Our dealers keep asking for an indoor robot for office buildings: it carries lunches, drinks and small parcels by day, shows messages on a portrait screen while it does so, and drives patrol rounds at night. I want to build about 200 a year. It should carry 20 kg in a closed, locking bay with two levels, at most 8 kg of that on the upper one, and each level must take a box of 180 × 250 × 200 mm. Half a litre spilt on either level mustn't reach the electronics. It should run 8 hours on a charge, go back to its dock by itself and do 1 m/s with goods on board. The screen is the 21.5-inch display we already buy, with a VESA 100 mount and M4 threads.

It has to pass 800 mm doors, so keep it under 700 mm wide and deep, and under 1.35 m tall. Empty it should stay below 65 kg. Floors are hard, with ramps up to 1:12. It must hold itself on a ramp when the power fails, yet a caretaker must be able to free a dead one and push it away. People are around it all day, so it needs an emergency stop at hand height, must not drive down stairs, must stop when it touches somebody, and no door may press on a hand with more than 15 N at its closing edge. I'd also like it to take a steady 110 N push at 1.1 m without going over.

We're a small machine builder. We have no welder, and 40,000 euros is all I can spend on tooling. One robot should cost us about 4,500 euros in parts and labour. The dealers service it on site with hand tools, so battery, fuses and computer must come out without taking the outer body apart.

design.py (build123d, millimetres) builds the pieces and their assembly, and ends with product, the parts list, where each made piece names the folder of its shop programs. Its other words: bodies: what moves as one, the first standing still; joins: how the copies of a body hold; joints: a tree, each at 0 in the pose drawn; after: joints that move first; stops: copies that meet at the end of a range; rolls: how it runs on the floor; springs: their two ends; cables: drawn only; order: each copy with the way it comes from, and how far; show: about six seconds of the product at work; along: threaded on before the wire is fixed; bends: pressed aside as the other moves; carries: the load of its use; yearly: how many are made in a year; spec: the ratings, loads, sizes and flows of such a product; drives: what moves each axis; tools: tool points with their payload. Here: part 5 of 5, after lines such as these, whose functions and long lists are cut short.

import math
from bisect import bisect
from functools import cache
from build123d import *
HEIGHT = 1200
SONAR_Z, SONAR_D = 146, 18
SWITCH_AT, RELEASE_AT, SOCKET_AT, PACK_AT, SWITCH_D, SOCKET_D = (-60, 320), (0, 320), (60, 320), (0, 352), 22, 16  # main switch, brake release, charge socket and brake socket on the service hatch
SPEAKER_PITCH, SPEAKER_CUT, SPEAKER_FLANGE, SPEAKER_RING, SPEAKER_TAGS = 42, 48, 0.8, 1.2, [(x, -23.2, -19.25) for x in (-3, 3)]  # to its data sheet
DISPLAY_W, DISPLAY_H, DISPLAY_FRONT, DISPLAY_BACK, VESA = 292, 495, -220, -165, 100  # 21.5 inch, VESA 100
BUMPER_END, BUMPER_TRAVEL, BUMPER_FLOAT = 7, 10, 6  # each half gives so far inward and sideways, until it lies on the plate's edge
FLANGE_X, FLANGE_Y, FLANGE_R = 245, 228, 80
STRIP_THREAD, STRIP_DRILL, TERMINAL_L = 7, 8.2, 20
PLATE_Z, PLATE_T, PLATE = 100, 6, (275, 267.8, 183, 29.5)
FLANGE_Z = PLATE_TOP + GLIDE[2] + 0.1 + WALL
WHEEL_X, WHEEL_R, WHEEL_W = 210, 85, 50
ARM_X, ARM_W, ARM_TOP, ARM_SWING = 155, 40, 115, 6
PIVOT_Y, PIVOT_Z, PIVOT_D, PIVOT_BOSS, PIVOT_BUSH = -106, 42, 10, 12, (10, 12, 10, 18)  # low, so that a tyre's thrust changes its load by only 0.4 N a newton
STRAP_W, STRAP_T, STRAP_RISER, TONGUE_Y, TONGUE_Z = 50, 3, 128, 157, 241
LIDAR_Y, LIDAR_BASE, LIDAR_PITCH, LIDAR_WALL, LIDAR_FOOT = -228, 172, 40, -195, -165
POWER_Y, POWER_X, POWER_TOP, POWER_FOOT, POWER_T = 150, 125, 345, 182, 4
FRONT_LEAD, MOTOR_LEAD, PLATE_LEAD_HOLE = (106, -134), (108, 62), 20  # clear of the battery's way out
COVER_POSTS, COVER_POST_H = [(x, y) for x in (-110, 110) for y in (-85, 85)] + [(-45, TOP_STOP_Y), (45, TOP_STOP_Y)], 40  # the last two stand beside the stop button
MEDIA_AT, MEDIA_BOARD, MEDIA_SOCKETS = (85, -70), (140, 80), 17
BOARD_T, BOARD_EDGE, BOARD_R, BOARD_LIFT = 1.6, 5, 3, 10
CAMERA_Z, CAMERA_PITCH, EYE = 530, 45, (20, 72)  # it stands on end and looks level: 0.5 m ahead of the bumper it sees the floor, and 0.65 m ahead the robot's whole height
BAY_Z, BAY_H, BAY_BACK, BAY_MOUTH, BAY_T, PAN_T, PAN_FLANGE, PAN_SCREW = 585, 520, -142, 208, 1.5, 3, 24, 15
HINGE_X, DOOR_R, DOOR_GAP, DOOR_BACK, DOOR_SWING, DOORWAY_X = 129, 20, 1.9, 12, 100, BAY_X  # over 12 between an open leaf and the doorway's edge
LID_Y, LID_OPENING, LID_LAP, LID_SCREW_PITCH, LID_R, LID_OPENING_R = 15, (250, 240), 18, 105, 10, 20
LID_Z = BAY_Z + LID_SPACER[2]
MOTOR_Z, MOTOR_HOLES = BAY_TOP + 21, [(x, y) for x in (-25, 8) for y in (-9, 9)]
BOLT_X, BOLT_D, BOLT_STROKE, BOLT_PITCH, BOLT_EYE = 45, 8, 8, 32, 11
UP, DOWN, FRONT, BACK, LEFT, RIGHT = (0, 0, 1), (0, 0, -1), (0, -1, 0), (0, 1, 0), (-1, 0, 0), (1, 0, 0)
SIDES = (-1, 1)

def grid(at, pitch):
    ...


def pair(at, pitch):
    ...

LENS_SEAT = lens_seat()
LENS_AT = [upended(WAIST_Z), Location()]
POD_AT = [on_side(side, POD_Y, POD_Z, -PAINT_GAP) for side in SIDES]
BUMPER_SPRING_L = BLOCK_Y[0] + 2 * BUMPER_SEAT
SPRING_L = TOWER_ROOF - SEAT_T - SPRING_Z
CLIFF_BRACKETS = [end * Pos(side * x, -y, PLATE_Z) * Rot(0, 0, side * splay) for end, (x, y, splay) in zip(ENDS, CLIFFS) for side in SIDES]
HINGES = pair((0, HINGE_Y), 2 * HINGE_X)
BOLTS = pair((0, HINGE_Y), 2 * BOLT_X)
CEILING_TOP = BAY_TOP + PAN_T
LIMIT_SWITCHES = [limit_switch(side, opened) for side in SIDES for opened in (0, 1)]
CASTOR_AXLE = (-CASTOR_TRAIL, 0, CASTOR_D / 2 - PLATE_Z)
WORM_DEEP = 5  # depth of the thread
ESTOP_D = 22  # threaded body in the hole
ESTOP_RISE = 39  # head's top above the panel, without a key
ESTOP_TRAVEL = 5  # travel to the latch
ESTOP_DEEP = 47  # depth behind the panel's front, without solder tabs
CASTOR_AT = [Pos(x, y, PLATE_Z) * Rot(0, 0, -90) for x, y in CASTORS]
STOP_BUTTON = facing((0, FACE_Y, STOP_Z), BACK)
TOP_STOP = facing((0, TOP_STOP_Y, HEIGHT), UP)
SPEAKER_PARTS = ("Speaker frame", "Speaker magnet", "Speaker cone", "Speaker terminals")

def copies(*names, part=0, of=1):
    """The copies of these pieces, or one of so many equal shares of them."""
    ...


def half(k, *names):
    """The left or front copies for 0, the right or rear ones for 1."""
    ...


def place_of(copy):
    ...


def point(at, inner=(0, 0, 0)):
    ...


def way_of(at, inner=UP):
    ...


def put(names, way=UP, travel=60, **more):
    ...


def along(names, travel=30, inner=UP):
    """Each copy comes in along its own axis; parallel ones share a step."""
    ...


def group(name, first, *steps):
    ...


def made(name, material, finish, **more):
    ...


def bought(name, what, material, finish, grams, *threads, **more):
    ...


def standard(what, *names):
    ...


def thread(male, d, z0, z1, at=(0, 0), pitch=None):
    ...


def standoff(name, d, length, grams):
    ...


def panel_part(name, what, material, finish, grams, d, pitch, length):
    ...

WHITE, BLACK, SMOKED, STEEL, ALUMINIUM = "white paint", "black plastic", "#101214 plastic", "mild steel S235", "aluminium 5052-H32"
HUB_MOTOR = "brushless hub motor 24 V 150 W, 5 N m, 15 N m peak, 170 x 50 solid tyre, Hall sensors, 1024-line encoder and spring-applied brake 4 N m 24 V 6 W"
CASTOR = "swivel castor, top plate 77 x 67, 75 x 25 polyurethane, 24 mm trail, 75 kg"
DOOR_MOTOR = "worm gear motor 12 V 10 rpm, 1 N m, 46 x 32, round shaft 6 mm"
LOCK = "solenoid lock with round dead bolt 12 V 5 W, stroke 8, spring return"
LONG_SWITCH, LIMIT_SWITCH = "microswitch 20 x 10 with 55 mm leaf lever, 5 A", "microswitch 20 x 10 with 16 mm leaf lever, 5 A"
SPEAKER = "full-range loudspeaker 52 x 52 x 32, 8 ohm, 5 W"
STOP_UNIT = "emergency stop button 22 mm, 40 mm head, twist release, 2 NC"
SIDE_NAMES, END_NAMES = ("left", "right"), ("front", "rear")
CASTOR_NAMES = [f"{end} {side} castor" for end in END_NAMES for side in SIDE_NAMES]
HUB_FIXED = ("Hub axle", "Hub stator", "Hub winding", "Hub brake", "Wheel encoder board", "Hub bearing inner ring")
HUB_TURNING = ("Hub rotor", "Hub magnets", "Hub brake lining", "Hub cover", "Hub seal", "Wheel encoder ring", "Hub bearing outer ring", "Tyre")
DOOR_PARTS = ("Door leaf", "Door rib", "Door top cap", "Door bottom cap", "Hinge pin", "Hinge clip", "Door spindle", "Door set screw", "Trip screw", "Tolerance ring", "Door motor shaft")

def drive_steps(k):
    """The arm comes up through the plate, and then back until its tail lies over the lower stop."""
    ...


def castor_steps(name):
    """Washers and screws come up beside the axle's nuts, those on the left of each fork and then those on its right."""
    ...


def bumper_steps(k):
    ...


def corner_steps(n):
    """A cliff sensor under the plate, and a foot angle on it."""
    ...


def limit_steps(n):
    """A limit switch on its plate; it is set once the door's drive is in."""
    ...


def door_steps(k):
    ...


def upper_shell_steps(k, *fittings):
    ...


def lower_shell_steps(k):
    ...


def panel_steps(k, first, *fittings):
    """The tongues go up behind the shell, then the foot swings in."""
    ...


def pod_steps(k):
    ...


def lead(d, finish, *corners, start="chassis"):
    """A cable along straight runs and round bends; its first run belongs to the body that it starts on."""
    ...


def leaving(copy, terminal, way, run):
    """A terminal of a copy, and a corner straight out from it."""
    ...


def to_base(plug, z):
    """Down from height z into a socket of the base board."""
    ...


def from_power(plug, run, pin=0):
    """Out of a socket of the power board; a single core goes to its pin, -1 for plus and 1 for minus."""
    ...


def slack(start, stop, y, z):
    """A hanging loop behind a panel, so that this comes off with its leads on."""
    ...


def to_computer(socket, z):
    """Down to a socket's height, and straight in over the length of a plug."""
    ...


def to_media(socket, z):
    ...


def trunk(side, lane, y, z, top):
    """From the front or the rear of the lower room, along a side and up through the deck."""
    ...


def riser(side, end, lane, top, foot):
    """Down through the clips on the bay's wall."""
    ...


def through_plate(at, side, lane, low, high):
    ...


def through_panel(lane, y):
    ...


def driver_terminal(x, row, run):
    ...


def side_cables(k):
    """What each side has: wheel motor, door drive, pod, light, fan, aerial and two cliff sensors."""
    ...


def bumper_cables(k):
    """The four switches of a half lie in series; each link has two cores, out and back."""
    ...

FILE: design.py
# Rails
#   25.6 V, 30 A: battery, main fuse, contactor, motor driver; 4 mm2 cores. Each hub motor has one cable with its phases, brake, Hall sensors and encoder.
#   25.6 V, 0.55 A: both brakes, from the power board. It takes that through a diode from the driver's brake output, or through a 2 A fuse, another diode and the brake release switch from the live rail.
#   24 V, 0.5 A: to the same switch from a portable pack in the brake socket, through a diode in that socket's lead. The pack's minus joins that of the switch's second pole.
#   25.6 V, 10 A, always live: main fuse, branch fuse, power board; 1.5 mm2 cores. The dock strips and the charge socket feed this rail with 7 A at most, through diodes on that board.
#   25.6 V, 8 A: from that rail through the main switch to the three converters, so that the robot is off, and still charges, when it is switched off.
#   12 V, 3 A, three times, from the power board: computer (it feeds the lidar, and the cameras by USB); display and media board (it feeds touch panel and microphone by USB); base board.
#   12 V, 2 A, through one contact of each stop button, in series: door motors and bolts. 12 V, 0.25 A, through their other contacts, in series too: the contactor's coil.
#   5 V, 1 A and 3.3 V, 0.2 A, made on the base board: sonars, cliff and docking sensors; controller and CAN.
# Drivers and inputs
#   Either stop button cuts all six drives. The driver holds both brakes off, so they close when the contactor opens.
#   The brake release switch frees the wheels of a robot that is stopped, switched off or flat (the converters stop at 22.8 V, and leave a reserve). Its second pole holds the coil off, as the cord does.
#   The base board reads the stop buttons at the coil's feed, switches the coil, and opens the contactor on a fault, a cliff or a bump. After a stop it waits for a reset on the screen, and for the auxiliary contact to show that the contactor did open.
#   The cable charger's plug ties the socket's third pin to minus, which holds the coil off. The power board reports the dock's voltage, and the battery its charge, current and temperature.
#   Base board: a bridge for each door motor, a switch for each bolt, light and fan, inputs for limit and bumper switches and all small sensors, CAN to driver, battery and computer.
#   Media board: video to the display, touch and microphone from USB, sound to the speaker, Ethernet to the computer.
# Sockets: on each board, those of one series and pin count have one pin-out.
#   Power board: battery XT30, main switch Mini-Fit, dock and charge socket VH, 12 V outlets XH, brake release Micro-Fit, brakes PH 2, the driver's brake output PH 3, dock voltage XA.
#   Base board: supply XH 2, CAN XH 3, stop button XH 4, door motors Micro-Fit, bolts, fans and lights XA, switches and dock voltage PH 2, sensors PH 3, contactor PH 4.
# The 1.4 and 3 mm red and black leads and the 5 mm power leads are single cores. Every other line is one cable that holds all cores of its plug
CABLES = [
    lead(5, "red rubber", *leaving("Battery-1", (63, 90, 176), UP, 40), *through_panel((1, 1), 212), *leaving("Main fuse-1", (-18, 0, 20), UP, 42)[::-1]),
    lead(5, "red rubber", *leaving("Main fuse-1", (18, -5, 20), UP, 56), *leaving("Contactor-1", (-10, 0, 52), UP, 24)[::-1]),
    lead(5, "red rubber", *leaving("Contactor-1", (10, 0, 52), UP, 20), *driver_terminal(-52, -1, 54)),
    lead(5, "black rubber", *leaving("Battery-1", (47, 90, 176), UP, 40), *through_panel((-1, 1), 212), (44, 212, 200), *driver_terminal(-36, -1, 44)),
    lead(3, "violet rubber", *leaving("Battery-1", (-55, 90, 176), UP, 70), *trunk(-1, (2, 0), 25, 280, 468), *to_base("battery", 468)),
    lead(3, "red rubber", *leaving("Main fuse-1", (18, 5, 20), UP, 20), *leaving("Branch fuse-1", (18, 0, 20), UP, 20)[::-1]),
    lead(3, "red rubber", *leaving("Branch fuse-1", (-18, 0, 20), UP, 32), *from_power("supply", 34, -1)[::-1]),
    lead(3, "black rubber", *driver_terminal(-28, -1, 24)[::-1], *from_power("supply", 24, 1)[::-1]),
    lead(4.5, "red rubber", *leaving("Main switch-1", (0, 0, -32), DOWN, 20), *slack(72, 28, 240, 170), *from_power("switch", 62)[::-1]),
    lead(3, "grey rubber", *leaving("Contactor-1", (0, 21, 38), BACK, 14), *trunk(1, (2, -1), 188, 195, 476), *to_base("contactor", 476)),
    lead(2.5, "grey rubber", *from_power("sense", 46), *trunk(-1, (1, 2), 213.6, 284, 482), *to_base("dock", 482)),
    lead(4, "grey rubber", *leaving("Charge socket-1", (0, -2, -17), DOWN, 25), *slack(-48, -92, 246, 180), *from_power("socket", 56)[::-1]),
    lead(2.5, "grey rubber", *leaving("Charge socket-1", (0, 2.5, -17), DOWN, 18), *slack(-66, -106, 238, 190), *trunk(-1, (-1, 2), 222, 300, 476), *to_base("cord", 476)),
    lead(2.5, "red rubber", *leaving("Brake release switch-1", (0, -3, -32), DOWN, 16), *slack(-8, -40, 231, 200), (-112, 222, 250), *from_power("release", 14)[::-1]),
    lead(2.5, "grey rubber", *leaving("Brake release switch-1", (0, 3, -32), DOWN, 12), *leaving("Charge socket-1", (-2.5, 0, -17), DOWN, 26)[::-1]),
    lead(2.5, "grey rubber", *leaving("Brake socket-1", (-3, 0, -17), DOWN, 23), *leaving("Brake release switch-1", (-5, 0, -32), DOWN, 12)[::-1]),
    *(lead(2.5, "black rubber", *driver_terminal(x, 1, run)[::-1], *from_power(plug, run - 0.4)[::-1]) for plug, x, run in (("hold", 12, 36), ("left brake", 54, 22), ("right brake", -30, 13))),
    *(lead(3, finish, *leaving(screw, (0, 0, 1.7), UP, run), (s * 30, -215, 79), (s * 60, -140, 82), *through_plate(FRONT_LEAD, s, (-s * 4, 0), 84, 250), (s * 122, -30, 250),
           *([(-122, 90, 345), (40, 90, 345), (77, 80, 285)] if s < 0 else [(122, 40, 262), (82, 80, 285)]), *through_panel((-1 + s / 2, -1), 205 + 3 * s), *from_power("dock", 38 + 3 * s, -s)[::-1], start="front bumper")
      for s, finish, screw, run in ((1, "red rubber", "Terminal screw-1", 20), (-1, "black rubber", "Terminal screw-2", 14))),
    lead(4, "yellow rubber", *leaving("Stop button contacts-1", (0, 10, -ESTOP_DEEP), DOWN, 105), *riser(1, 1, (-1, -1), 1146, 484), *to_base("stop", 484)),
    lead(4, "yellow rubber", *leaving("Stop button contacts-2", (0, 0, -ESTOP_DEEP), DOWN, 16), (90, -60, 1137), (90, 40, 1137), (20, 40, 1137), (20, 110, 1137),
         *leaving("Stop button contacts-1", (0, -10, -ESTOP_DEEP), DOWN, 28)[::-1]),  # its loop lets the top cover be lifted
    lead(4, "black rubber", *from_power("computer", 30), *trunk(-1, (-1, 1), 197.6, 326, 455), *to_computer(-1, 455)),
    lead(4, "black rubber", *from_power("base", 38), *trunk(-1, (0, 1), 205.6, 334, 450), *to_base("supply", 450)),
    lead(4, "black rubber", *from_power("media", 38), *trunk(1, (0, 1), 205.6, 334, 448), *to_media(3, 448)),
    lead(4, "black rubber", *from_power("display", 30), *trunk(1, (-1, 1), 197.6, 326, 492), (40, -100, 492), (40, -150, 492), (40, -150, 600), *leaving("Display-1", (40, -154, 20), FRONT, 60)[::-1]),
    lead(5, "black rubber", *leaving("Display-1", (-40, -154, 20), FRONT, 60), (-40, -150, 600), (-40, -150, 500), *to_media(-1, 500)),
    lead(2.5, "black rubber", *leaving("Screen glass-1", (100, -DISPLAY_H / 2 - 2, 0), DOWN, 24), (140, -197, 560), (142, -150, 470), *to_media(2, 470)),
    lead(2.5, "black rubber", *leaving("Microphone-1", (0, 0, 0), DOWN, 40), (140, -80, 1142), *riser(1, 0, (0, 0), 1142, 478), *to_media(-2, 478)),
    *(lead(1.4, finish, *leaving("Speaker terminals-1", tag, FRONT, 26), *to_media(1 + tag[0] / MEDIA_SOCKETS, 458)) for tag, finish in zip(SPEAKER_TAGS, ("red rubber", "black rubber"))),
    lead(4, "blue rubber", *to_media(-3, 450)[::-1], *to_computer(5, 450)),
    lead(4, "blue rubber", *leaving("Lidar-1", (0, 25, 18), BACK, 50), (-100, -170, 190), *trunk(-1, (-1, -1), -140, 262, 464), *to_computer(3, 464)),
    lead(3.5, "black rubber", *leaving("Depth camera-1", (-45, 0, 12), LEFT, 29), (-62, -186, 456), *to_computer(4, 456)),
    lead(3, "violet rubber", *to_base("computer", 440)[::-1], *to_computer(0, 440)),
    lead(3, "violet rubber", *driver_terminal(0, 1, 56)[::-1], (-40, 224, 350), *trunk(1, (1, 0), 214, 350, 456), *to_base("driver", 456)),
    *side_cables(0), *side_cables(1), *bumper_cables(0), *bumper_cables(1),
    lead(3, "grey rubber", *leaving("Sonar-1", (0, 0, -22), DOWN, 16), (-110, -255, 150), (-125, -240, 330), (-128, -195, 330), (-128, -190, 170), *trunk(-1, (1, -1), -140, 200, 436), *to_base("front sonar", 436)),
    lead(3, "grey rubber", *leaving("Sonar-2", (0, 0, -22), DOWN, 14), (118, 240, 340), (150, 228, 340), (150, 222, 160), *trunk(1, (0, 0), 186, 230, 428), *to_base("right sonar", 428)),
    lead(3, "grey rubber", *leaving("Sonar-3", (0, 0, -22), DOWN, 14), (0, 250, 290), (100, 232, 290), (104, 232, 170), (134, 216, 170), *trunk(1, (1, -1), 205, 280, 464), *to_base("rear sonar", 464)),
    lead(3, "grey rubber", *leaving("Sonar-4", (0, 0, -22), DOWN, 14), (-118, 240, 340), (-152, 228, 340), (-152, 222, 160), *trunk(-1, (0, 0), 186, 240, 428), *to_base("left sonar", 428)),
    lead(3, "grey rubber", *leaving("Docking sensor-1", (0, 0, 11), UP, 30), (7, -190, 430), *to_base("front docking", 430)),
    lead(3, "grey rubber", *leaving("Docking sensor-2", (0, 0, 11), UP, 30), (0, 190, 430), *to_base("rear docking", 430)),
]

product = {
    "name": "Indoor delivery and patrol robot",
    "yearly": 200,
    "pieces": {
        **made("Lower shell", "ABS", WHITE),
        **made("Front shell", "ABS", WHITE),
        **made("Rear shell", "ABS", WHITE),
        **made("Lower panel", "ABS", WHITE),
        **made("Service hatch", "ABS", WHITE),
        **made("Top cover", "ABS", "#34373b paint"),
        **made("Bezel", "ABS", WHITE),
        **made("Glass tape", "foam", "black foam"),
        **made("Lidar window", "acrylic", SMOKED),
        **made("Panel tab", "ABS", "white plastic"),
        **made("Sensor holder", "ABS", BLACK),
        **made("Oval window", "acrylic", "#55585c plastic"),
        **made("Niche", "resin", WHITE),
        **made("Red window", "acrylic", "#96261a plastic"),
        **made("Light lens", "resin", "#22ccf5 plastic"),
        **made("Pod", "ABS", WHITE),
        **made("Pod inset", "ABS", "#9a9da1 plastic"),
        **made("Pod window", "acrylic", SMOKED),
        **made("Left foot bracket", "ABS", "white plastic"),
        **made("Right foot bracket", "ABS", "white plastic"),
        **made("Foot angle", ALUMINIUM, "aluminium"),
        **made("Short shell tab", ALUMINIUM, "aluminium"),
        **made("Tall shell tab", ALUMINIUM, "aluminium"),
        **made("Front bumper skirt", "ABS", BLACK),
        **made("Rear bumper skirt", "ABS", BLACK),
        **made("Front bumper band", "foam", "black rubber"),
        **made("Rear bumper band", "foam", "black rubber"),
        **made("Contact insulator", "ABS", BLACK),
        **made("Charging strip", "brass C360", "nickel"),
        **made("Bumper bar", "ABS", BLACK),
        **made("Spring block", "acetal (POM)", "white plastic"),
        **made("Bumper spring", "spring steel", "steel"),
        **made("Base plate", STEEL, "dark grey paint"),
        **made("Swing arm", "aluminium 6061-T6", "aluminium"),
        **made("Axle cap", "aluminium 6061-T6", "aluminium"),
        **made("Pivot hanger", STEEL, "zinc steel"),
        **made("Spring tower", STEEL, "zinc steel"),
        **made("Pivot pin", "stainless steel 303", "stainless steel"),
        **made("Spring seat", "acetal (POM)", "white plastic"),
        **made("Wheel spring", "spring steel", "steel"),
        **made("Battery tray", STEEL, "dark grey paint"),
        **made("Battery strap", STEEL, "dark grey paint"),
        **made("Battery pad", "foam", "black foam"),
        **made("Lidar bracket", ALUMINIUM, "aluminium"),
        **made("Cliff bracket", ALUMINIUM, "aluminium"),
        **made("Power panel", ALUMINIUM, "aluminium"),
        **made("Pillar", "aluminium 6061-T6", "aluminium"),
        **made("Deck", ALUMINIUM, "aluminium"),
        **made("Top frame", ALUMINIUM, "aluminium"),
        **made("Post", "aluminium 6063-T6", "aluminium"),
        **made("Camera bracket", ALUMINIUM, "aluminium"),
        **made("Display carrier", ALUMINIUM, "aluminium"),
        **made("Bay wall", ALUMINIUM, "light grey paint"),
        **made("Bay floor", ALUMINIUM, "aluminium"),
        **made("Bay ceiling", ALUMINIUM, "aluminium"),
        **made("Shelf", ALUMINIUM, "aluminium"),
        **made("Floor lid", ALUMINIUM, "aluminium"),
        **made("Spill tray", "ABS", "grey plastic"),
        **made("Door jamb", "ABS", "white plastic"),
        **made("Door leaf", "ABS", WHITE),
        **made("Door rib", "ABS", "white plastic"),
        **made("Door top cap", "aluminium 6061-T6", "aluminium"),
        **made("Door bottom cap", "ABS", "white plastic"),
        **made("Hinge pin", "stainless steel 303", "stainless steel"),
        **made("Door spindle", "stainless steel 303", "stainless steel"),
        **made("Motor mount", STEEL, "zinc steel"),
        **made("Limit setting plate", STEEL, "zinc steel"),
        **made("Bumper setting plate", STEEL, "zinc steel"),
        **made("Stop bracket", STEEL, "zinc steel"),
        **made("Lid gasket", "foam", "black foam"),
        **made("Speaker duct", "ABS", BLACK),
        **made("Speaker cup", "ABS", BLACK),
        **made("Power board", "FR4", "green plastic"),
        **made("Base board", "FR4", "green plastic"),
        **made("Light board", "FR4", "white plastic"),
        **bought("Hub axle", HUB_MOTOR, "steel", "steel", 150),
        **bought("Hub stator", HUB_MOTOR, "electrical steel", "steel", 900),
        **bought("Hub winding", HUB_MOTOR, "copper", "copper", 320),
        **bought("Hub brake", HUB_MOTOR, "steel", "steel", 300),
        **bought("Hub brake lining", HUB_MOTOR, "phenolic friction lining", "dark grey plastic", 10),
        **bought("Hub magnets", HUB_MOTOR, "neodymium on a steel ring", "nickel", 220),
        **bought("Hub rotor", HUB_MOTOR, "aluminium", "black paint", 460),
        **bought("Hub cover", HUB_MOTOR, "aluminium", "black paint", 170),
        **bought("Hub bearing inner ring", HUB_MOTOR, "bearing steel", "steel", 13),
        **bought("Hub bearing outer ring", HUB_MOTOR, "bearing steel", "steel", 26),
        **bought("Hub seal", HUB_MOTOR, "rubber NBR", "black rubber", 6),
        **bought("Wheel encoder ring", HUB_MOTOR, "ferrite", "black plastic", 12),
        **bought("Wheel encoder board", HUB_MOTOR, "FR4", "green plastic", 9),
        **bought("Tyre", HUB_MOTOR, "rubber", "dark grey rubber", 420),
        **bought("Castor plate", CASTOR, "zinc steel", "zinc steel", 153),
        **bought("Castor fork", CASTOR, "zinc steel", "zinc steel", 194),
        **bought("Castor wheel", CASTOR, "polyurethane", "dark grey rubber", 87),
        **bought("Battery", "LiFePO4 battery pack 25.6 V 30 Ah with protection board, thermistor, fuel gauge on CAN and two carrying handles", "lithium cells", "#2a62b8 plastic", 7000),
        **bought("Motor driver", "two-channel servo driver for hub motors, 24 V, 15 A each, 30 A peak, CAN, two brake outputs", "aluminium", "black paint", 450),
        **bought("Contactor", "DC contactor 50 A, coil 12 V 3 W, with auxiliary contact", "PA6", BLACK, 160),
        **bought("Main fuse", "fuse holder with blade fuse 30 A 32 V", "PA6", BLACK, 45),
        **bought("Branch fuse", "fuse holder with blade fuse 10 A 32 V", "PA6", BLACK, 45),
        **bought("Computer", "fanless computer 12 V 25 W with CAN, Ethernet, USB, Wi-Fi and 4G", "aluminium", "dark grey paint", 900),
        **bought("Media board", "media player board 12 V 6 W with HDMI, USB and audio amplifier", "FR4", "green plastic", 105),
        **bought("Lidar", "planar lidar 12 V 3.6 W, 10 m, Ethernet", "PC", BLACK, 130, *(thread(False, 3, 0, 6, at) for at in grid((0, 0), (LIDAR_PITCH, LIDAR_PITCH)))),
        **bought("Depth camera", "stereo depth camera, field 87 x 58 degrees, 0.2 to 4 m, USB 5 V 2 W", "aluminium", "aluminium", 75, *(thread(False, 3, 0, 5, at) for at in pair((0, 0), CAMERA_PITCH))),
        **bought("Microphone", "microphone module, USB 5 V 0.1 W, self-adhesive", "ABS", BLACK, 4),
        **bought("Pod camera", "camera module, USB 5 V 0.5 W, self-adhesive", "ABS", BLACK, 6),
        **bought("Docking sensor", "infrared docking sensor 5 V 0.2 W", "ABS", BLACK, 14),
        **bought("Cliff sensor", "infrared cliff sensor 5 V 0.15 W", "ABS", BLACK, 5),
        **bought("Speaker frame", SPEAKER, "zinc steel", "zinc steel", 67),
        **bought("Speaker magnet", SPEAKER, "hard ferrite", "black ferrite", 37),
        **bought("Speaker cone", SPEAKER, "paper", "black paper", 1.4, flexible=True),
        **bought("Speaker terminals", SPEAKER, "tinned brass on fibre board", "tin", 0.4),
        **bought("Fan", "axial fan 60 x 60 x 15, 12 V 1.6 W, 28 m3/h", "PBT", BLACK, 41),
        **bought("Aerial", "puck aerial for Wi-Fi and 4G, self-adhesive", "ABS", BLACK, 30),
        **bought("Display", "open-frame LCD monitor 21.5 inch, 12 V 22 W, HDMI, VESA 100", "steel and glass", "black paint", 3300, *(thread(False, 4, 0, 10, at) for at in grid((0, 0), (VESA, VESA)))),
        **bought("Screen glass", "capacitive touch panel on toughened glass 298 x 518 x 3, tinted, USB 5 V 0.5 W", "glass", SMOKED, 1160),
        **bought("Door gearbox", DOOR_MOTOR, "zinc alloy", "zinc alloy", 95, *(thread(False, 3, 0, -WORM_DEEP, at) for at in MOTOR_HOLES)),
        **bought("Door motor", DOOR_MOTOR, "nickel steel", "nickel", 52),
        **bought("Door motor tags", DOOR_MOTOR, "brass", "brass", 0.22),
        **bought("Door motor shaft", DOOR_MOTOR, "steel", "steel", 8.6),
        **bought("Lock solenoid", LOCK, "zinc steel", "zinc steel", 46),
        **bought("Lock bolt", LOCK, "steel", "steel", 14),
        **bought("Bumper switch", LONG_SWITCH, "PBT", BLACK, 1.6),
        **bought("Bumper switch lever", LONG_SWITCH, "stainless steel 301", "stainless steel", 0.4, flexible=True),
        **bought("Limit switch", LIMIT_SWITCH, "PBT", BLACK, 1.6),
        **bought("Shut switch lever", LIMIT_SWITCH, "stainless steel 301", "stainless steel", 0.15, flexible=True),
        **bought("Open switch lever", LIMIT_SWITCH, "stainless steel 301", "stainless steel", 0.15, flexible=True),
        **panel_part("Sonar", "ultrasonic range sensor M18 with plug, 5 V 0.1 W", "PBT", "grey plastic", 15, SONAR_D, 1, 22),
        **panel_part("Main switch", "latching push switch 22 mm, 10 A 36 V", "stainless steel", "stainless steel", 30, SWITCH_D, 1, 16),
        **panel_part("Brake release switch", "latching push switch 22 mm, 2 poles, 3 A 36 V", "stainless steel", "stainless steel", 30, SWITCH_D, 1, 16),
        **panel_part("Charge socket", "panel socket 16 mm, 3 pins, 7 A", "zinc alloy", "nickel", 12, SOCKET_D, 1, 12),
        **panel_part("Brake socket", "panel socket 16 mm, 2 pins, 7 A", "zinc alloy", "nickel", 12, SOCKET_D, 1, 12),
        **bought("Stop button", STOP_UNIT, "pa6", BLACK, 14, thread(True, ESTOP_D, -13, -0.5, pitch=1.5)),
        **bought("Stop button head", STOP_UNIT, "pa6", "red plastic", 14),
        **bought("Stop button nut", STOP_UNIT, "pa6", "grey plastic", 4, thread(False, ESTOP_D, -8, -2, pitch=1.5)),
        **bought("Stop button contacts", STOP_UNIT, "pa6", "grey plastic", 28),
        **bought("Cable clip", "self-adhesive wire saddle 22 x 22, nylon", "PA6", "white plastic", 2.3),
        **bought("Lead clip", "self-adhesive wire saddle 7 x 7, nylon", "PA6", "white plastic", 0.6),
        **bought("Lower seam strip", "self-adhesive PVC strip 22 x 1.5, 300 long", "PVC", "white plastic", 14, flexible=True),
        **bought("Upper seam strip", "self-adhesive PVC strip 22 x 1.5, 715 long", "PVC", "white plastic", 33, flexible=True),
        **bought("Rubber stop", "rubber bump stop 20 x 10 with moulded-in washer, screw hole M4", "rubber", "black rubber", 3.4),
        **bought("Plate grommet", "rubber grommet for a 20 mm hole, 6 mm panel", "rubber", "black rubber", 2),
        **bought("Edge trim", "self-adhesive U-profile edge trim for 4.5 mm, 210 long", "rubber", "black rubber", 6),
        **bought("Pile strip", "self-adhesive pile strip 7 x 4.5", "felt", "grey felt", 3),
        **bought("Tolerance ring", "tolerance ring 6 x 7 x 10, slip torque 1.5 N m", "stainless spring steel 301", "stainless steel", 0.3),
        **bought("Large grommet", "rubber grommet for a 34 mm hole, 4 mm panel", "rubber", "black rubber", 4),
        **bought("Pivot bush", "flanged plain bush 10 x 12 x 10, flange 18, plastic", "filled pa6 with solid lubricant", "dark grey plastic", 0.7),
        **bought("Door bush", "flanged plain bush 8 x 10 x 5.5, flange 15, plastic", "filled pa6 with solid lubricant", "dark grey plastic", 0.4),
        **bought("Guide screw", "shoulder screw 6 x 8, M5, 12.9", "alloy steel 12.9", "blackened steel", 5.3, thread(True, 5, 0, -PLATE_T)),
        **bought("Glide washer", "large nylon washer DIN 440, 6.6 x 22 x 2", "PA6", "white plastic", 0.8),
        **bought("Lid spacer", "round spacer M3 x 2, bore 3.2, outside 6, nylon", "PA6", "white plastic", 0.05),
        **bought("Slot nut", "roll-in T-slot nut with spring ball for 20 mm profile, M5, steel", "mild steel", "zinc steel", 4, thread(False, 5, -0.5, -5.2)),
        **standoff("Board standoff", 3, BOARD_LIFT, 2.2),
        **standoff("Strip terminal", 3, TERMINAL_L, 4.4),
        **standoff("Cover standoff", 4, COVER_POST_H, 14.4),
        **standard("ISO4762 M8x25", "Clamp screw"),
        **standard("ISO4762 M6x10", "Castor screw"),
        **standard("ISO4762 M6x16", "Pillar screw"),
        **standard("ISO4762 M5x16", "Post screw"),
        **standard("ISO4762 M5x8", "Tower screw", "Hanger screw"),
        **standard("ISO7380 M5x10", "Strap screw", "Power panel screw", "Bay screw"),
        **standard("ISO7380 M5x8", "Tray screw", "Shelf screw", "Carrier screw"),
        **standard("ISO4762 M4x8", "Wall screw", "Stop screw", "Lidar bracket screw", "Cliff bracket screw", "Foot angle screw", "Power gear screw, thread lock", "Computer screw", "Camera bracket screw",
                   "Stop bracket screw"),
        **standard("ISO4762 M4x5", "Trip screw"),
        **standard("ISO4762 M3x12", "Seat screw"),
        **standard("ISO4762 M4x30", "Block screw, thread lock"),
        **standard("ISO4762 M4x20", "Fan screw"),
        **standard("ISO7380 M4x8", "Shell screw"),
        **standard("ISO7380 M4x10", "Display screw", "Cover screw", "Panel screw"),
        **standard("ISO7380 M4x16", "Foot screw"),
        **standard("ISO7380 M3x6", "Board screw", "Cliff sensor screw", "Camera screw", "Door motor screw, thread lock"),
        **standard("ISO7380 M3x5", "Mount screw, thread lock", "Solenoid screw", "Setting screw, thread lock", "Terminal screw"),
        **standard("ISO7380 M3x8", "Lidar screw"),
        **standard("ISO7380 M3x16", "Strip screw"),
        **standard("ISO4762 M2x8", "Limit switch screw", "Bumper switch screw"),
        **standard("ISO10642 M6x16", "Pillar foot screw"),
        **standard("ISO10642 M3x8", "Lid screw"),
        **standard("TAPPING 2.9x9.5", "Bezel screw", "Pod screw", "Jamb screw", "Docking sensor screw", "Speaker screw"),
        **standard("ISO4026 M5x12", "Door set screw"),
        **standard("ISO7089 M6", "Castor washer"),
        **standard("ISO7089 M4", "Block washer"),
        **standard("ISO4032 M4", "Wall nut"),
        **standard("CLINCH M4", "Clinch nut"),
        **standard("INSERT M4x6", "Panel insert"),
        **standard("DIN6799 8", "Pivot clip"),
        **standard("DIN6799 6", "Hinge clip"),
    },
    "bodies": {
        "chassis": ["Base plate-1"],
        **{f"{side} arm": half(k, "Swing arm", "Pivot bush", "Axle cap", "Clamp screw", *HUB_FIXED) for k, side in enumerate(SIDE_NAMES)},
        **{f"{side} wheel": half(k, *HUB_TURNING) for k, side in enumerate(SIDE_NAMES)},
        **{f"{name} fork": [f"Castor fork-{k + 1}"] for k, name in enumerate(CASTOR_NAMES)},
        **{f"{name} wheel": [f"Castor wheel-{k + 1}"] for k, name in enumerate(CASTOR_NAMES)},
        "front bumper": copies("Front bumper skirt", "Front bumper band", "Contact insulator", "Charging strip", "Strip screw", "Strip terminal", "Terminal screw") + half(0, "Bumper bar"),
        "rear bumper": copies("Rear bumper skirt", "Rear bumper band") + half(1, "Bumper bar"),
        **{f"{side} door": half(k, *DOOR_PARTS) + (copies("Pile strip") if k == 0 else []) for k, side in enumerate(SIDE_NAMES)},
        **{f"{side} bolt": half(k, "Lock bolt") for k, side in enumerate(SIDE_NAMES)},
        "stop button": ["Stop button head-1"],
        "top stop button": ["Stop button head-2"],
    },
    "joins": [
        *([a, f"Swing arm-{k // 2 + 1}", "press"] for k, a in enumerate(copies("Pivot bush"))),
        *([a, ("Bay floor-1", "Bay ceiling-1")[k // 2], "press"] for k, a in enumerate(copies("Door bush"))),
        *([a, b, "press"] for a, b in zip(copies("Clinch nut"), copies("Short shell tab", "Tall shell tab", "Shelf", "Spring tower", "Foot angle"))),
        *([f"Tolerance ring-{n}", f"{name}-{n}", "press"] for name in ("Door spindle", "Door motor shaft") for n in (1, 2)),  # a friction clutch: it slips when a door is forced
        *([f"Panel insert-{2 * k + i + 1}", f"{side.title()} foot bracket-{k + 1}", "press"] for k in (0, 1) for i, side in enumerate(SIDE_NAMES)),  # melted in
        # ABS on ABS is solvent-welded; metal, resin, windows and bands take an elastic adhesive; aerials, cameras, microphone, clips, trims, pad, gasket and strips come self-adhesive.
        *([tab, shell, "glue"] for tab, shell in zip(copies("Short shell tab", "Tall shell tab"), [s for s in ("Lower shell-1", "Lower shell-2", *2 * ("Front shell-1", "Rear shell-1")) for _ in SIDES])),
        *([f"{name}-{n}", f"Lower shell-{n}", "glue"] for name in ("Left foot bracket", "Right foot bracket", "Sensor holder", "Lower seam strip") for n in (1, 2)),
        *([f"Upper seam strip-{k + 1}", f"{end.title()} shell-1", "glue"] for k, end in enumerate(END_NAMES)),
        *([copy, f"{END_NAMES[place_of(copy).position.Y > 0].title()} shell-1", "glue"] for copy in copies("Lead clip")),
        *([f"{a}-{n}", f"{b}-{n}", "glue"] for n in (1, 2) for a, b in (("Oval window", "Sensor holder"), ("Light board", "Light lens"), ("Door top cap", "Door leaf"), ("Door bottom cap", "Door leaf"), ("Door rib", "Door leaf"))),
        *([copy, f"Pod-{k + 1}", "glue"] for k in (0, 1) for copy in half(k, "Pod inset")),
        *([copy, inset, "glue"] for name in ("Pod window", "Pod camera") for copy, inset in zip(copies(name), copies("Pod inset"))),
        *([copy, "Front shell-1", "glue"] for copy in copies("Light lens", "Niche", "Speaker duct")),
        *([copy, "Top frame-1", "glue"] for copy in copies("Aerial")),
        *([copy, f"Bay wall-{k + 1}", "glue"] for k in (0, 1) for copy in half(k, "Cable clip", "Edge trim")),
        *([copy, f"{end.title()} bumper skirt-1", "glue"] for k, end in enumerate(END_NAMES) for copy in (f"{end.title()} bumper band-1", *half(k, "Bumper bar"))),
        *([f"{a}-1", f"{b}-1", "glue"] for a, b in (("Contact insulator", "Front bumper skirt"), ("Red window", "Niche"), ("Glass tape", "Bezel"), ("Screen glass", "Glass tape"),
                                                   ("Lidar window", "Lower panel"), ("Panel tab", "Lower panel"), ("Battery pad", "Battery strap"), ("Lid gasket", "Floor lid"), ("Microphone", "Bezel"))),
        ["Panel tab-2", "Service hatch-1", "glue"], ["Pile strip-1", "Door leaf-1", "glue"], ["Spill tray-1", "Floor lid-1", "rests"], ["Spill tray-2", "Shelf-1", "rests"],
    ],
    "joints": [
        *({"name": f"{side} suspension", "type": "hinge", "on": "chassis", "moves": f"{side} arm", "at": [s * ARM_X, PIVOT_Y, PIVOT_Z], "axis": RIGHT, "range": [-ARM_SWING, ARM_SWING]} for s, side in zip(SIDES, SIDE_NAMES)),
        *({"name": f"{side} drive", "type": "hinge", "on": f"{side} arm", "moves": f"{side} wheel", "at": [s * WHEEL_X, 0, WHEEL_R], "axis": RIGHT} for s, side in zip(SIDES, SIDE_NAMES)),
        *({"name": f"{name} swivel", "type": "hinge", "on": "chassis", "moves": f"{name} fork", "at": point(at), "axis": UP} for name, at in zip(CASTOR_NAMES, CASTOR_AT)),
        *({"name": f"{name} roll", "type": "hinge", "on": f"{name} fork", "moves": f"{name} wheel", "at": point(at, CASTOR_AXLE), "axis": RIGHT} for name, at in zip(CASTOR_NAMES, CASTOR_AT)),
        # A bumper half also floats sideways and askew in its round guide holes; its joint is its way inward
        *({"name": f"{end} bumper", "type": "slide", "on": "chassis", "moves": f"{end} bumper", "at": [0, s * FLANGE_Y, FLANGE_Z], "axis": [0, -s, 0], "range": [0, BUMPER_TRAVEL]} for s, end in zip(SIDES, END_NAMES)),
        *({"name": f"{side} bolt", "type": "slide", "on": "chassis", "moves": f"{side} bolt", "at": [*at, CEILING_TOP], "axis": UP, "range": [0, BOLT_STROKE]} for at, side in zip(BOLTS, SIDE_NAMES)),
        *({"name": f"{side} door", "type": "hinge", "on": "chassis", "moves": f"{side} door", "at": [*at, BAY_Z], "axis": [0, 0, -s], "range": [0, DOOR_SWING], "after": {f"{side} bolt": BOLT_STROKE}}
          for s, at, side in zip(SIDES, HINGES, SIDE_NAMES)),
        {"name": "stop button", "type": "slide", "on": "chassis", "moves": "stop button", "at": point(STOP_BUTTON, (0, 0, ESTOP_RISE)), "axis": FRONT, "range": [0, ESTOP_TRAVEL]},
        {"name": "top stop button", "type": "slide", "on": "chassis", "moves": "top stop button", "at": point(TOP_STOP, (0, 0, ESTOP_RISE)), "axis": DOWN, "range": [0, ESTOP_TRAVEL]},
    ],
    "stops": [
        *({"joint": f"{side} suspension", "at": at, "between": [f"Swing arm-{k + 1}", f"Rubber stop-{k + first}"]} for k, side in enumerate(SIDE_NAMES) for at, first in ((-ARM_SWING, 1), (ARM_SWING, 3))),
        *({"joint": f"{end} bumper", "at": at, "between": [f"{end.title()} bumper skirt-1", stop]} for k, end in enumerate(END_NAMES)
          for at, stop in ((0, half(k, "Guide screw")[0]), (BUMPER_TRAVEL, "Base plate-1"))),
    ],

    "springs": [
        *({"copy": copy, "from": [f"{side} arm", point(place_of(copy))], "to": ["chassis", point(place_of(copy), (0, 0, SPRING_L))]} for copy, side in zip(copies("Wheel spring"), SIDE_NAMES)),
        *({"copy": copy, "from": ["chassis", point(place_of(copy))], "to": [f"{end} bumper", point(place_of(copy), (0, 0, BUMPER_SPRING_L))]} for k, end in enumerate(END_NAMES) for copy in half(k, "Bumper spring")),
    ],
    "bends": [list(both) for name, pusher in (("Bumper switch lever", "Bumper bar"), ("Shut switch lever", "Trip screw"), ("Open switch lever", "Trip screw")) for both in zip(copies(name), copies(pusher))],
    "rolls": {"along": FRONT, "wheels": [*([f"{side} drive", f"Tyre-{k + 1}"] for k, side in enumerate(SIDE_NAMES)), *([f"{name} roll", f"Castor wheel-{k + 1}"] for k, name in enumerate(CASTOR_NAMES))]},
    "drives": [
        # The controller drives no faster than it can stop from, at 0.5 m/s2 after 0.2 s, half a metre short of where the floor and headroom that lidar and depth camera see free end.
        # That takes 2.2 m for 1.2 m/s and 1.7 m for 1 m/s, its most with goods; with 1 m free it is down to 0.6 m/s. Nearer than 0.65 m, in reverse, and on the ramps and sills of its map it creeps at 0.3 m/s.
        # From that creep the brakes stop the loaded robot in 70 mm, within the 150 that the cliff sensors look ahead. It docks at 0.05 m/s, which the bumper's travel takes up.
        *({"joint": f"{side} drive", "by": half(k, "Hub stator", "Hub magnets"), "rated": 5, "peak": 15, "speed": 810, "brake": True} for k, side in enumerate(SIDE_NAMES)),
        *({"joint": f"{side} door", "by": half(k, "Door gearbox", "Door motor shaft"), "rated": 1, "peak": 1.5, "speed": 48} for k, side in enumerate(SIDE_NAMES)),  # the clutch slips at this peak
        *({"joint": f"{side} bolt", "by": half(k, "Lock solenoid", "Lock bolt"), "rated": 2, "peak": 5, "speed": 80} for k, side in enumerate(SIDE_NAMES)),
    ],
    "tools": [{"on": "Floor lid-1", "at": [0, LID_Y, LID_Z + PAN_T], "payload_kg": 20}],
    "carries": [{"on": ["Floor lid-1"], "newtons": 120}, {"on": ["Shelf-1"], "newtons": 80}],
    "cables": CABLES,
    # Screws in running gear, frame and door drives go in with medium thread lock; the axles' clamp screws get 6 N m.
    # A bead of silicone seals the bay's floor to its walls, and ring lugs lie under the terminal screws; neither is drawn
    # For service, the battery lifts out by its handles through the lower panel's opening, once lidar bracket and strap are off. Fuses, driver and power board lie behind the hatch.
    # Computer, boards and fans lie under the floor lid; the leads of the upper shells are plugged in there, and the rear stop button's nut and contacts are reached from above, under the top cover.
    "order": [
        {"put": ["Base plate-1"]},
        *put(["Rubber stop-1", "Rubber stop-2"]), *along(["Stop screw-1", "Stop screw-2"]), *along(copies("Plate grommet")),
        *drive_steps(0), *drive_steps(1),
        *(step for n in range(len(CLIFF_BRACKETS)) for step in corner_steps(n + 1)),
        *put("Battery tray-1", UP, 90), *along(copies("Tray screw")), *put("Battery-1", UP, 160),
        *group("charging contacts", "Contact insulator-1", put(copies("Charging strip"), FRONT), along(copies("Strip screw", "Strip terminal"))),
        *bumper_steps(0), *bumper_steps(1),
        *put("Power panel-1", UP, 120), *along(copies("Power panel screw")), *along(copies("Motor driver", "Contactor", "Main fuse", "Branch fuse") + ["Large grommet-1"]),
        *along(copies("Power gear screw, thread lock")),
        *along(copies("Board standoff")[:4]), *along(["Power board-1"]), *along(copies("Board screw")[:4]),
        *group("strap", "Battery strap-1", put("Battery pad-1", DOWN, 100)), {"put": ["@strap"], "path": [[0, POWER_Y - POWER_T - TONGUE_Y - 2, 0], [0, 0, 120]]}, *along(copies("Strap screw")),
        *group("lidar", "Lidar bracket-1", put("Lidar-1"), along(copies("Lidar screw"))), *put("@lidar"), *along(copies("Lidar bracket screw")),
        *put(copies("Pillar")), *along(copies("Pillar foot screw")),
        *put(copies("Castor plate", "Castor fork", "Castor wheel"), DOWN, 120), *castor_steps("Castor washer"), *castor_steps("Castor screw"),
        *group("frame", "Deck-1", put(copies("Post")), along(half(0, "Post screw"))), *put("@frame"), *along(copies("Pillar screw")),
        *put(copies("Board standoff")[4:] + copies("Computer", "Fan") + copies("Large grommet")[1:3]), *put(copies("Base board", "Media board")),
        *along(copies("Board screw")[4:] + copies("Computer screw", "Fan screw")),
        *put("Camera bracket-1"), *along(copies("Camera bracket screw")), *along(copies("Depth camera"), 40), *along(copies("Camera screw")),
        *put(copies("Slot nut"), UP, 620),
        *group("bay wall", "Bay wall-1", put("Bay wall-2", RIGHT), along(copies("Wall screw", "Wall nut"))), *put("@bay wall", BACK, 400),
        *group("floor", "Bay floor-1", along(half(0, "Door bush"))), *put("@floor", BACK, 380), *along(half(0, "Bay screw")),
        *group("lid", "Floor lid-1", put("Lid gasket-1", DOWN), put(copies("Lid spacer"), DOWN)), *put("@lid"), *along(copies("Lid screw")),
        *group("shelf", "Shelf-1", along(["Clinch nut-13", "Rubber stop-5"]), along(["Stop screw-5"])), *put("@shelf", BACK, 380),
        *({"put": [copy], "path": [way_of(place_of(copy), (0, 0, 30)), [0, 0, -30], [0, 400, 0]]} for copy in copies("Shelf screw")),
        *group("ceiling", "Bay ceiling-1", along(half(1, "Door bush"))), *put("@ceiling", BACK, 380), *along(half(1, "Bay screw")),
        *put(copies("Door jamb"), BACK), *along(copies("Jamb screw")), *put(copies("Spill tray"), BACK, 380),
        *(step for n in range(len(LIMIT_SWITCHES)) for step in limit_steps(n + 1)), *door_steps(0), *door_steps(1),
        *along(copies("Cable clip", "Edge trim")), *put(copies("Lock solenoid", "Lock bolt")), *along(copies("Solenoid screw")),
        *group("display", "Display-1", put("Display carrier-1", BACK), along(copies("Display screw"))), *put("@display", FRONT), *along(copies("Carrier screw")),
        *put("Top frame-1"), *along(half(1, "Post screw")), *put(copies("Cover standoff", "Aerial", "Stop bracket") + ["Large grommet-4"]), *along(copies("Stop bracket screw")),
        *group("bezel", "Bezel-1", put("Glass tape-1", BACK), put("Screen glass-1", BACK), put("Microphone-1", BACK)),
        *upper_shell_steps(0, put("@bezel", FRONT), along(copies("Bezel screw")), put("Niche-1", BACK), put("Red window-1", FRONT, 70),
                           along(copies("Speaker duct"), 60, DOWN), along(copies(*SPEAKER_PARTS), 60, DOWN), along(copies("Speaker cup"), 60), along(copies("Speaker screw"), 60),
                           *(put(f"Light lens-{k + 1}", way_of(at * LENS_SEAT), 30) + along([f"Light board-{k + 1}"], 20, DOWN) for k, at in enumerate(LENS_AT))),
        *pod_steps(0), *pod_steps(1),
        *upper_shell_steps(1, *(put(f"@{side} pod", way_of(at, RIGHT)) for side, at in zip(SIDE_NAMES, POD_AT)), along(copies("Pod screw"))),
        *along(["Stop button-1", "Stop button head-1"]), {"put": ["Stop button nut-1"], "path": [[0, -15, 0], [0, 0, 60]]}, {"put": ["Stop button contacts-1"], "path": [[0, -4.5, 0], [0, 0, 60]]},
        *lower_shell_steps(0), *lower_shell_steps(1),
        *panel_steps(0, "Lower panel-1", put("Lidar window-1", BACK), along(["Sonar-1"]), along(["Sonar nut-1"], 30, DOWN)),
        *panel_steps(1, "Service hatch-1", along(copies("Sonar")[1:] + copies("Main switch", "Brake release switch", "Charge socket", "Brake socket"), 40),
                     along(copies("Sonar nut")[1:] + copies("Main switch nut", "Brake release switch nut", "Charge socket nut", "Brake socket nut"), 40, DOWN)),
        *group("top cover", "Top cover-1", along(["Stop button-2", "Stop button head-2"]), along(["Stop button nut-2"], 50, DOWN), along(["Stop button contacts-2"], 50, DOWN)),
        *put("@top cover"), *along(copies("Cover screw")),
    ],
    "show": [
        {"light": True, "seconds": 0.3},
        {"move": {"roll": 700}, "seconds": 1.3},
        {"move": {"left bolt": BOLT_STROKE, "right bolt": BOLT_STROKE}, "seconds": 0.2},
        {"move": {"left door": DOOR_SWING, "right door": DOOR_SWING}, "seconds": 2.1},
        {"move": {"left door": 0, "right door": 0}, "seconds": 2.1},
        {"move": {"left bolt": 0, "right bolt": 0}, "seconds": 0.2},
        {"move": {"roll": 600, **{f"{name} swivel": 180 for name in CASTOR_NAMES}}, "seconds": 0.5},
        {"move": {"roll": 0}, "seconds": 1.2},
        {"move": {"rear bumper": BUMPER_TRAVEL}, "seconds": 0.2},
    ],
    "spec": {"size": [620, 614, HEIGHT + ESTOP_RISE], "grams": 60000, "volts": 25.6, "watts": 80, "run_hours": 8, "mates": [["Display carrier-1", "VESA 100"]]},
}
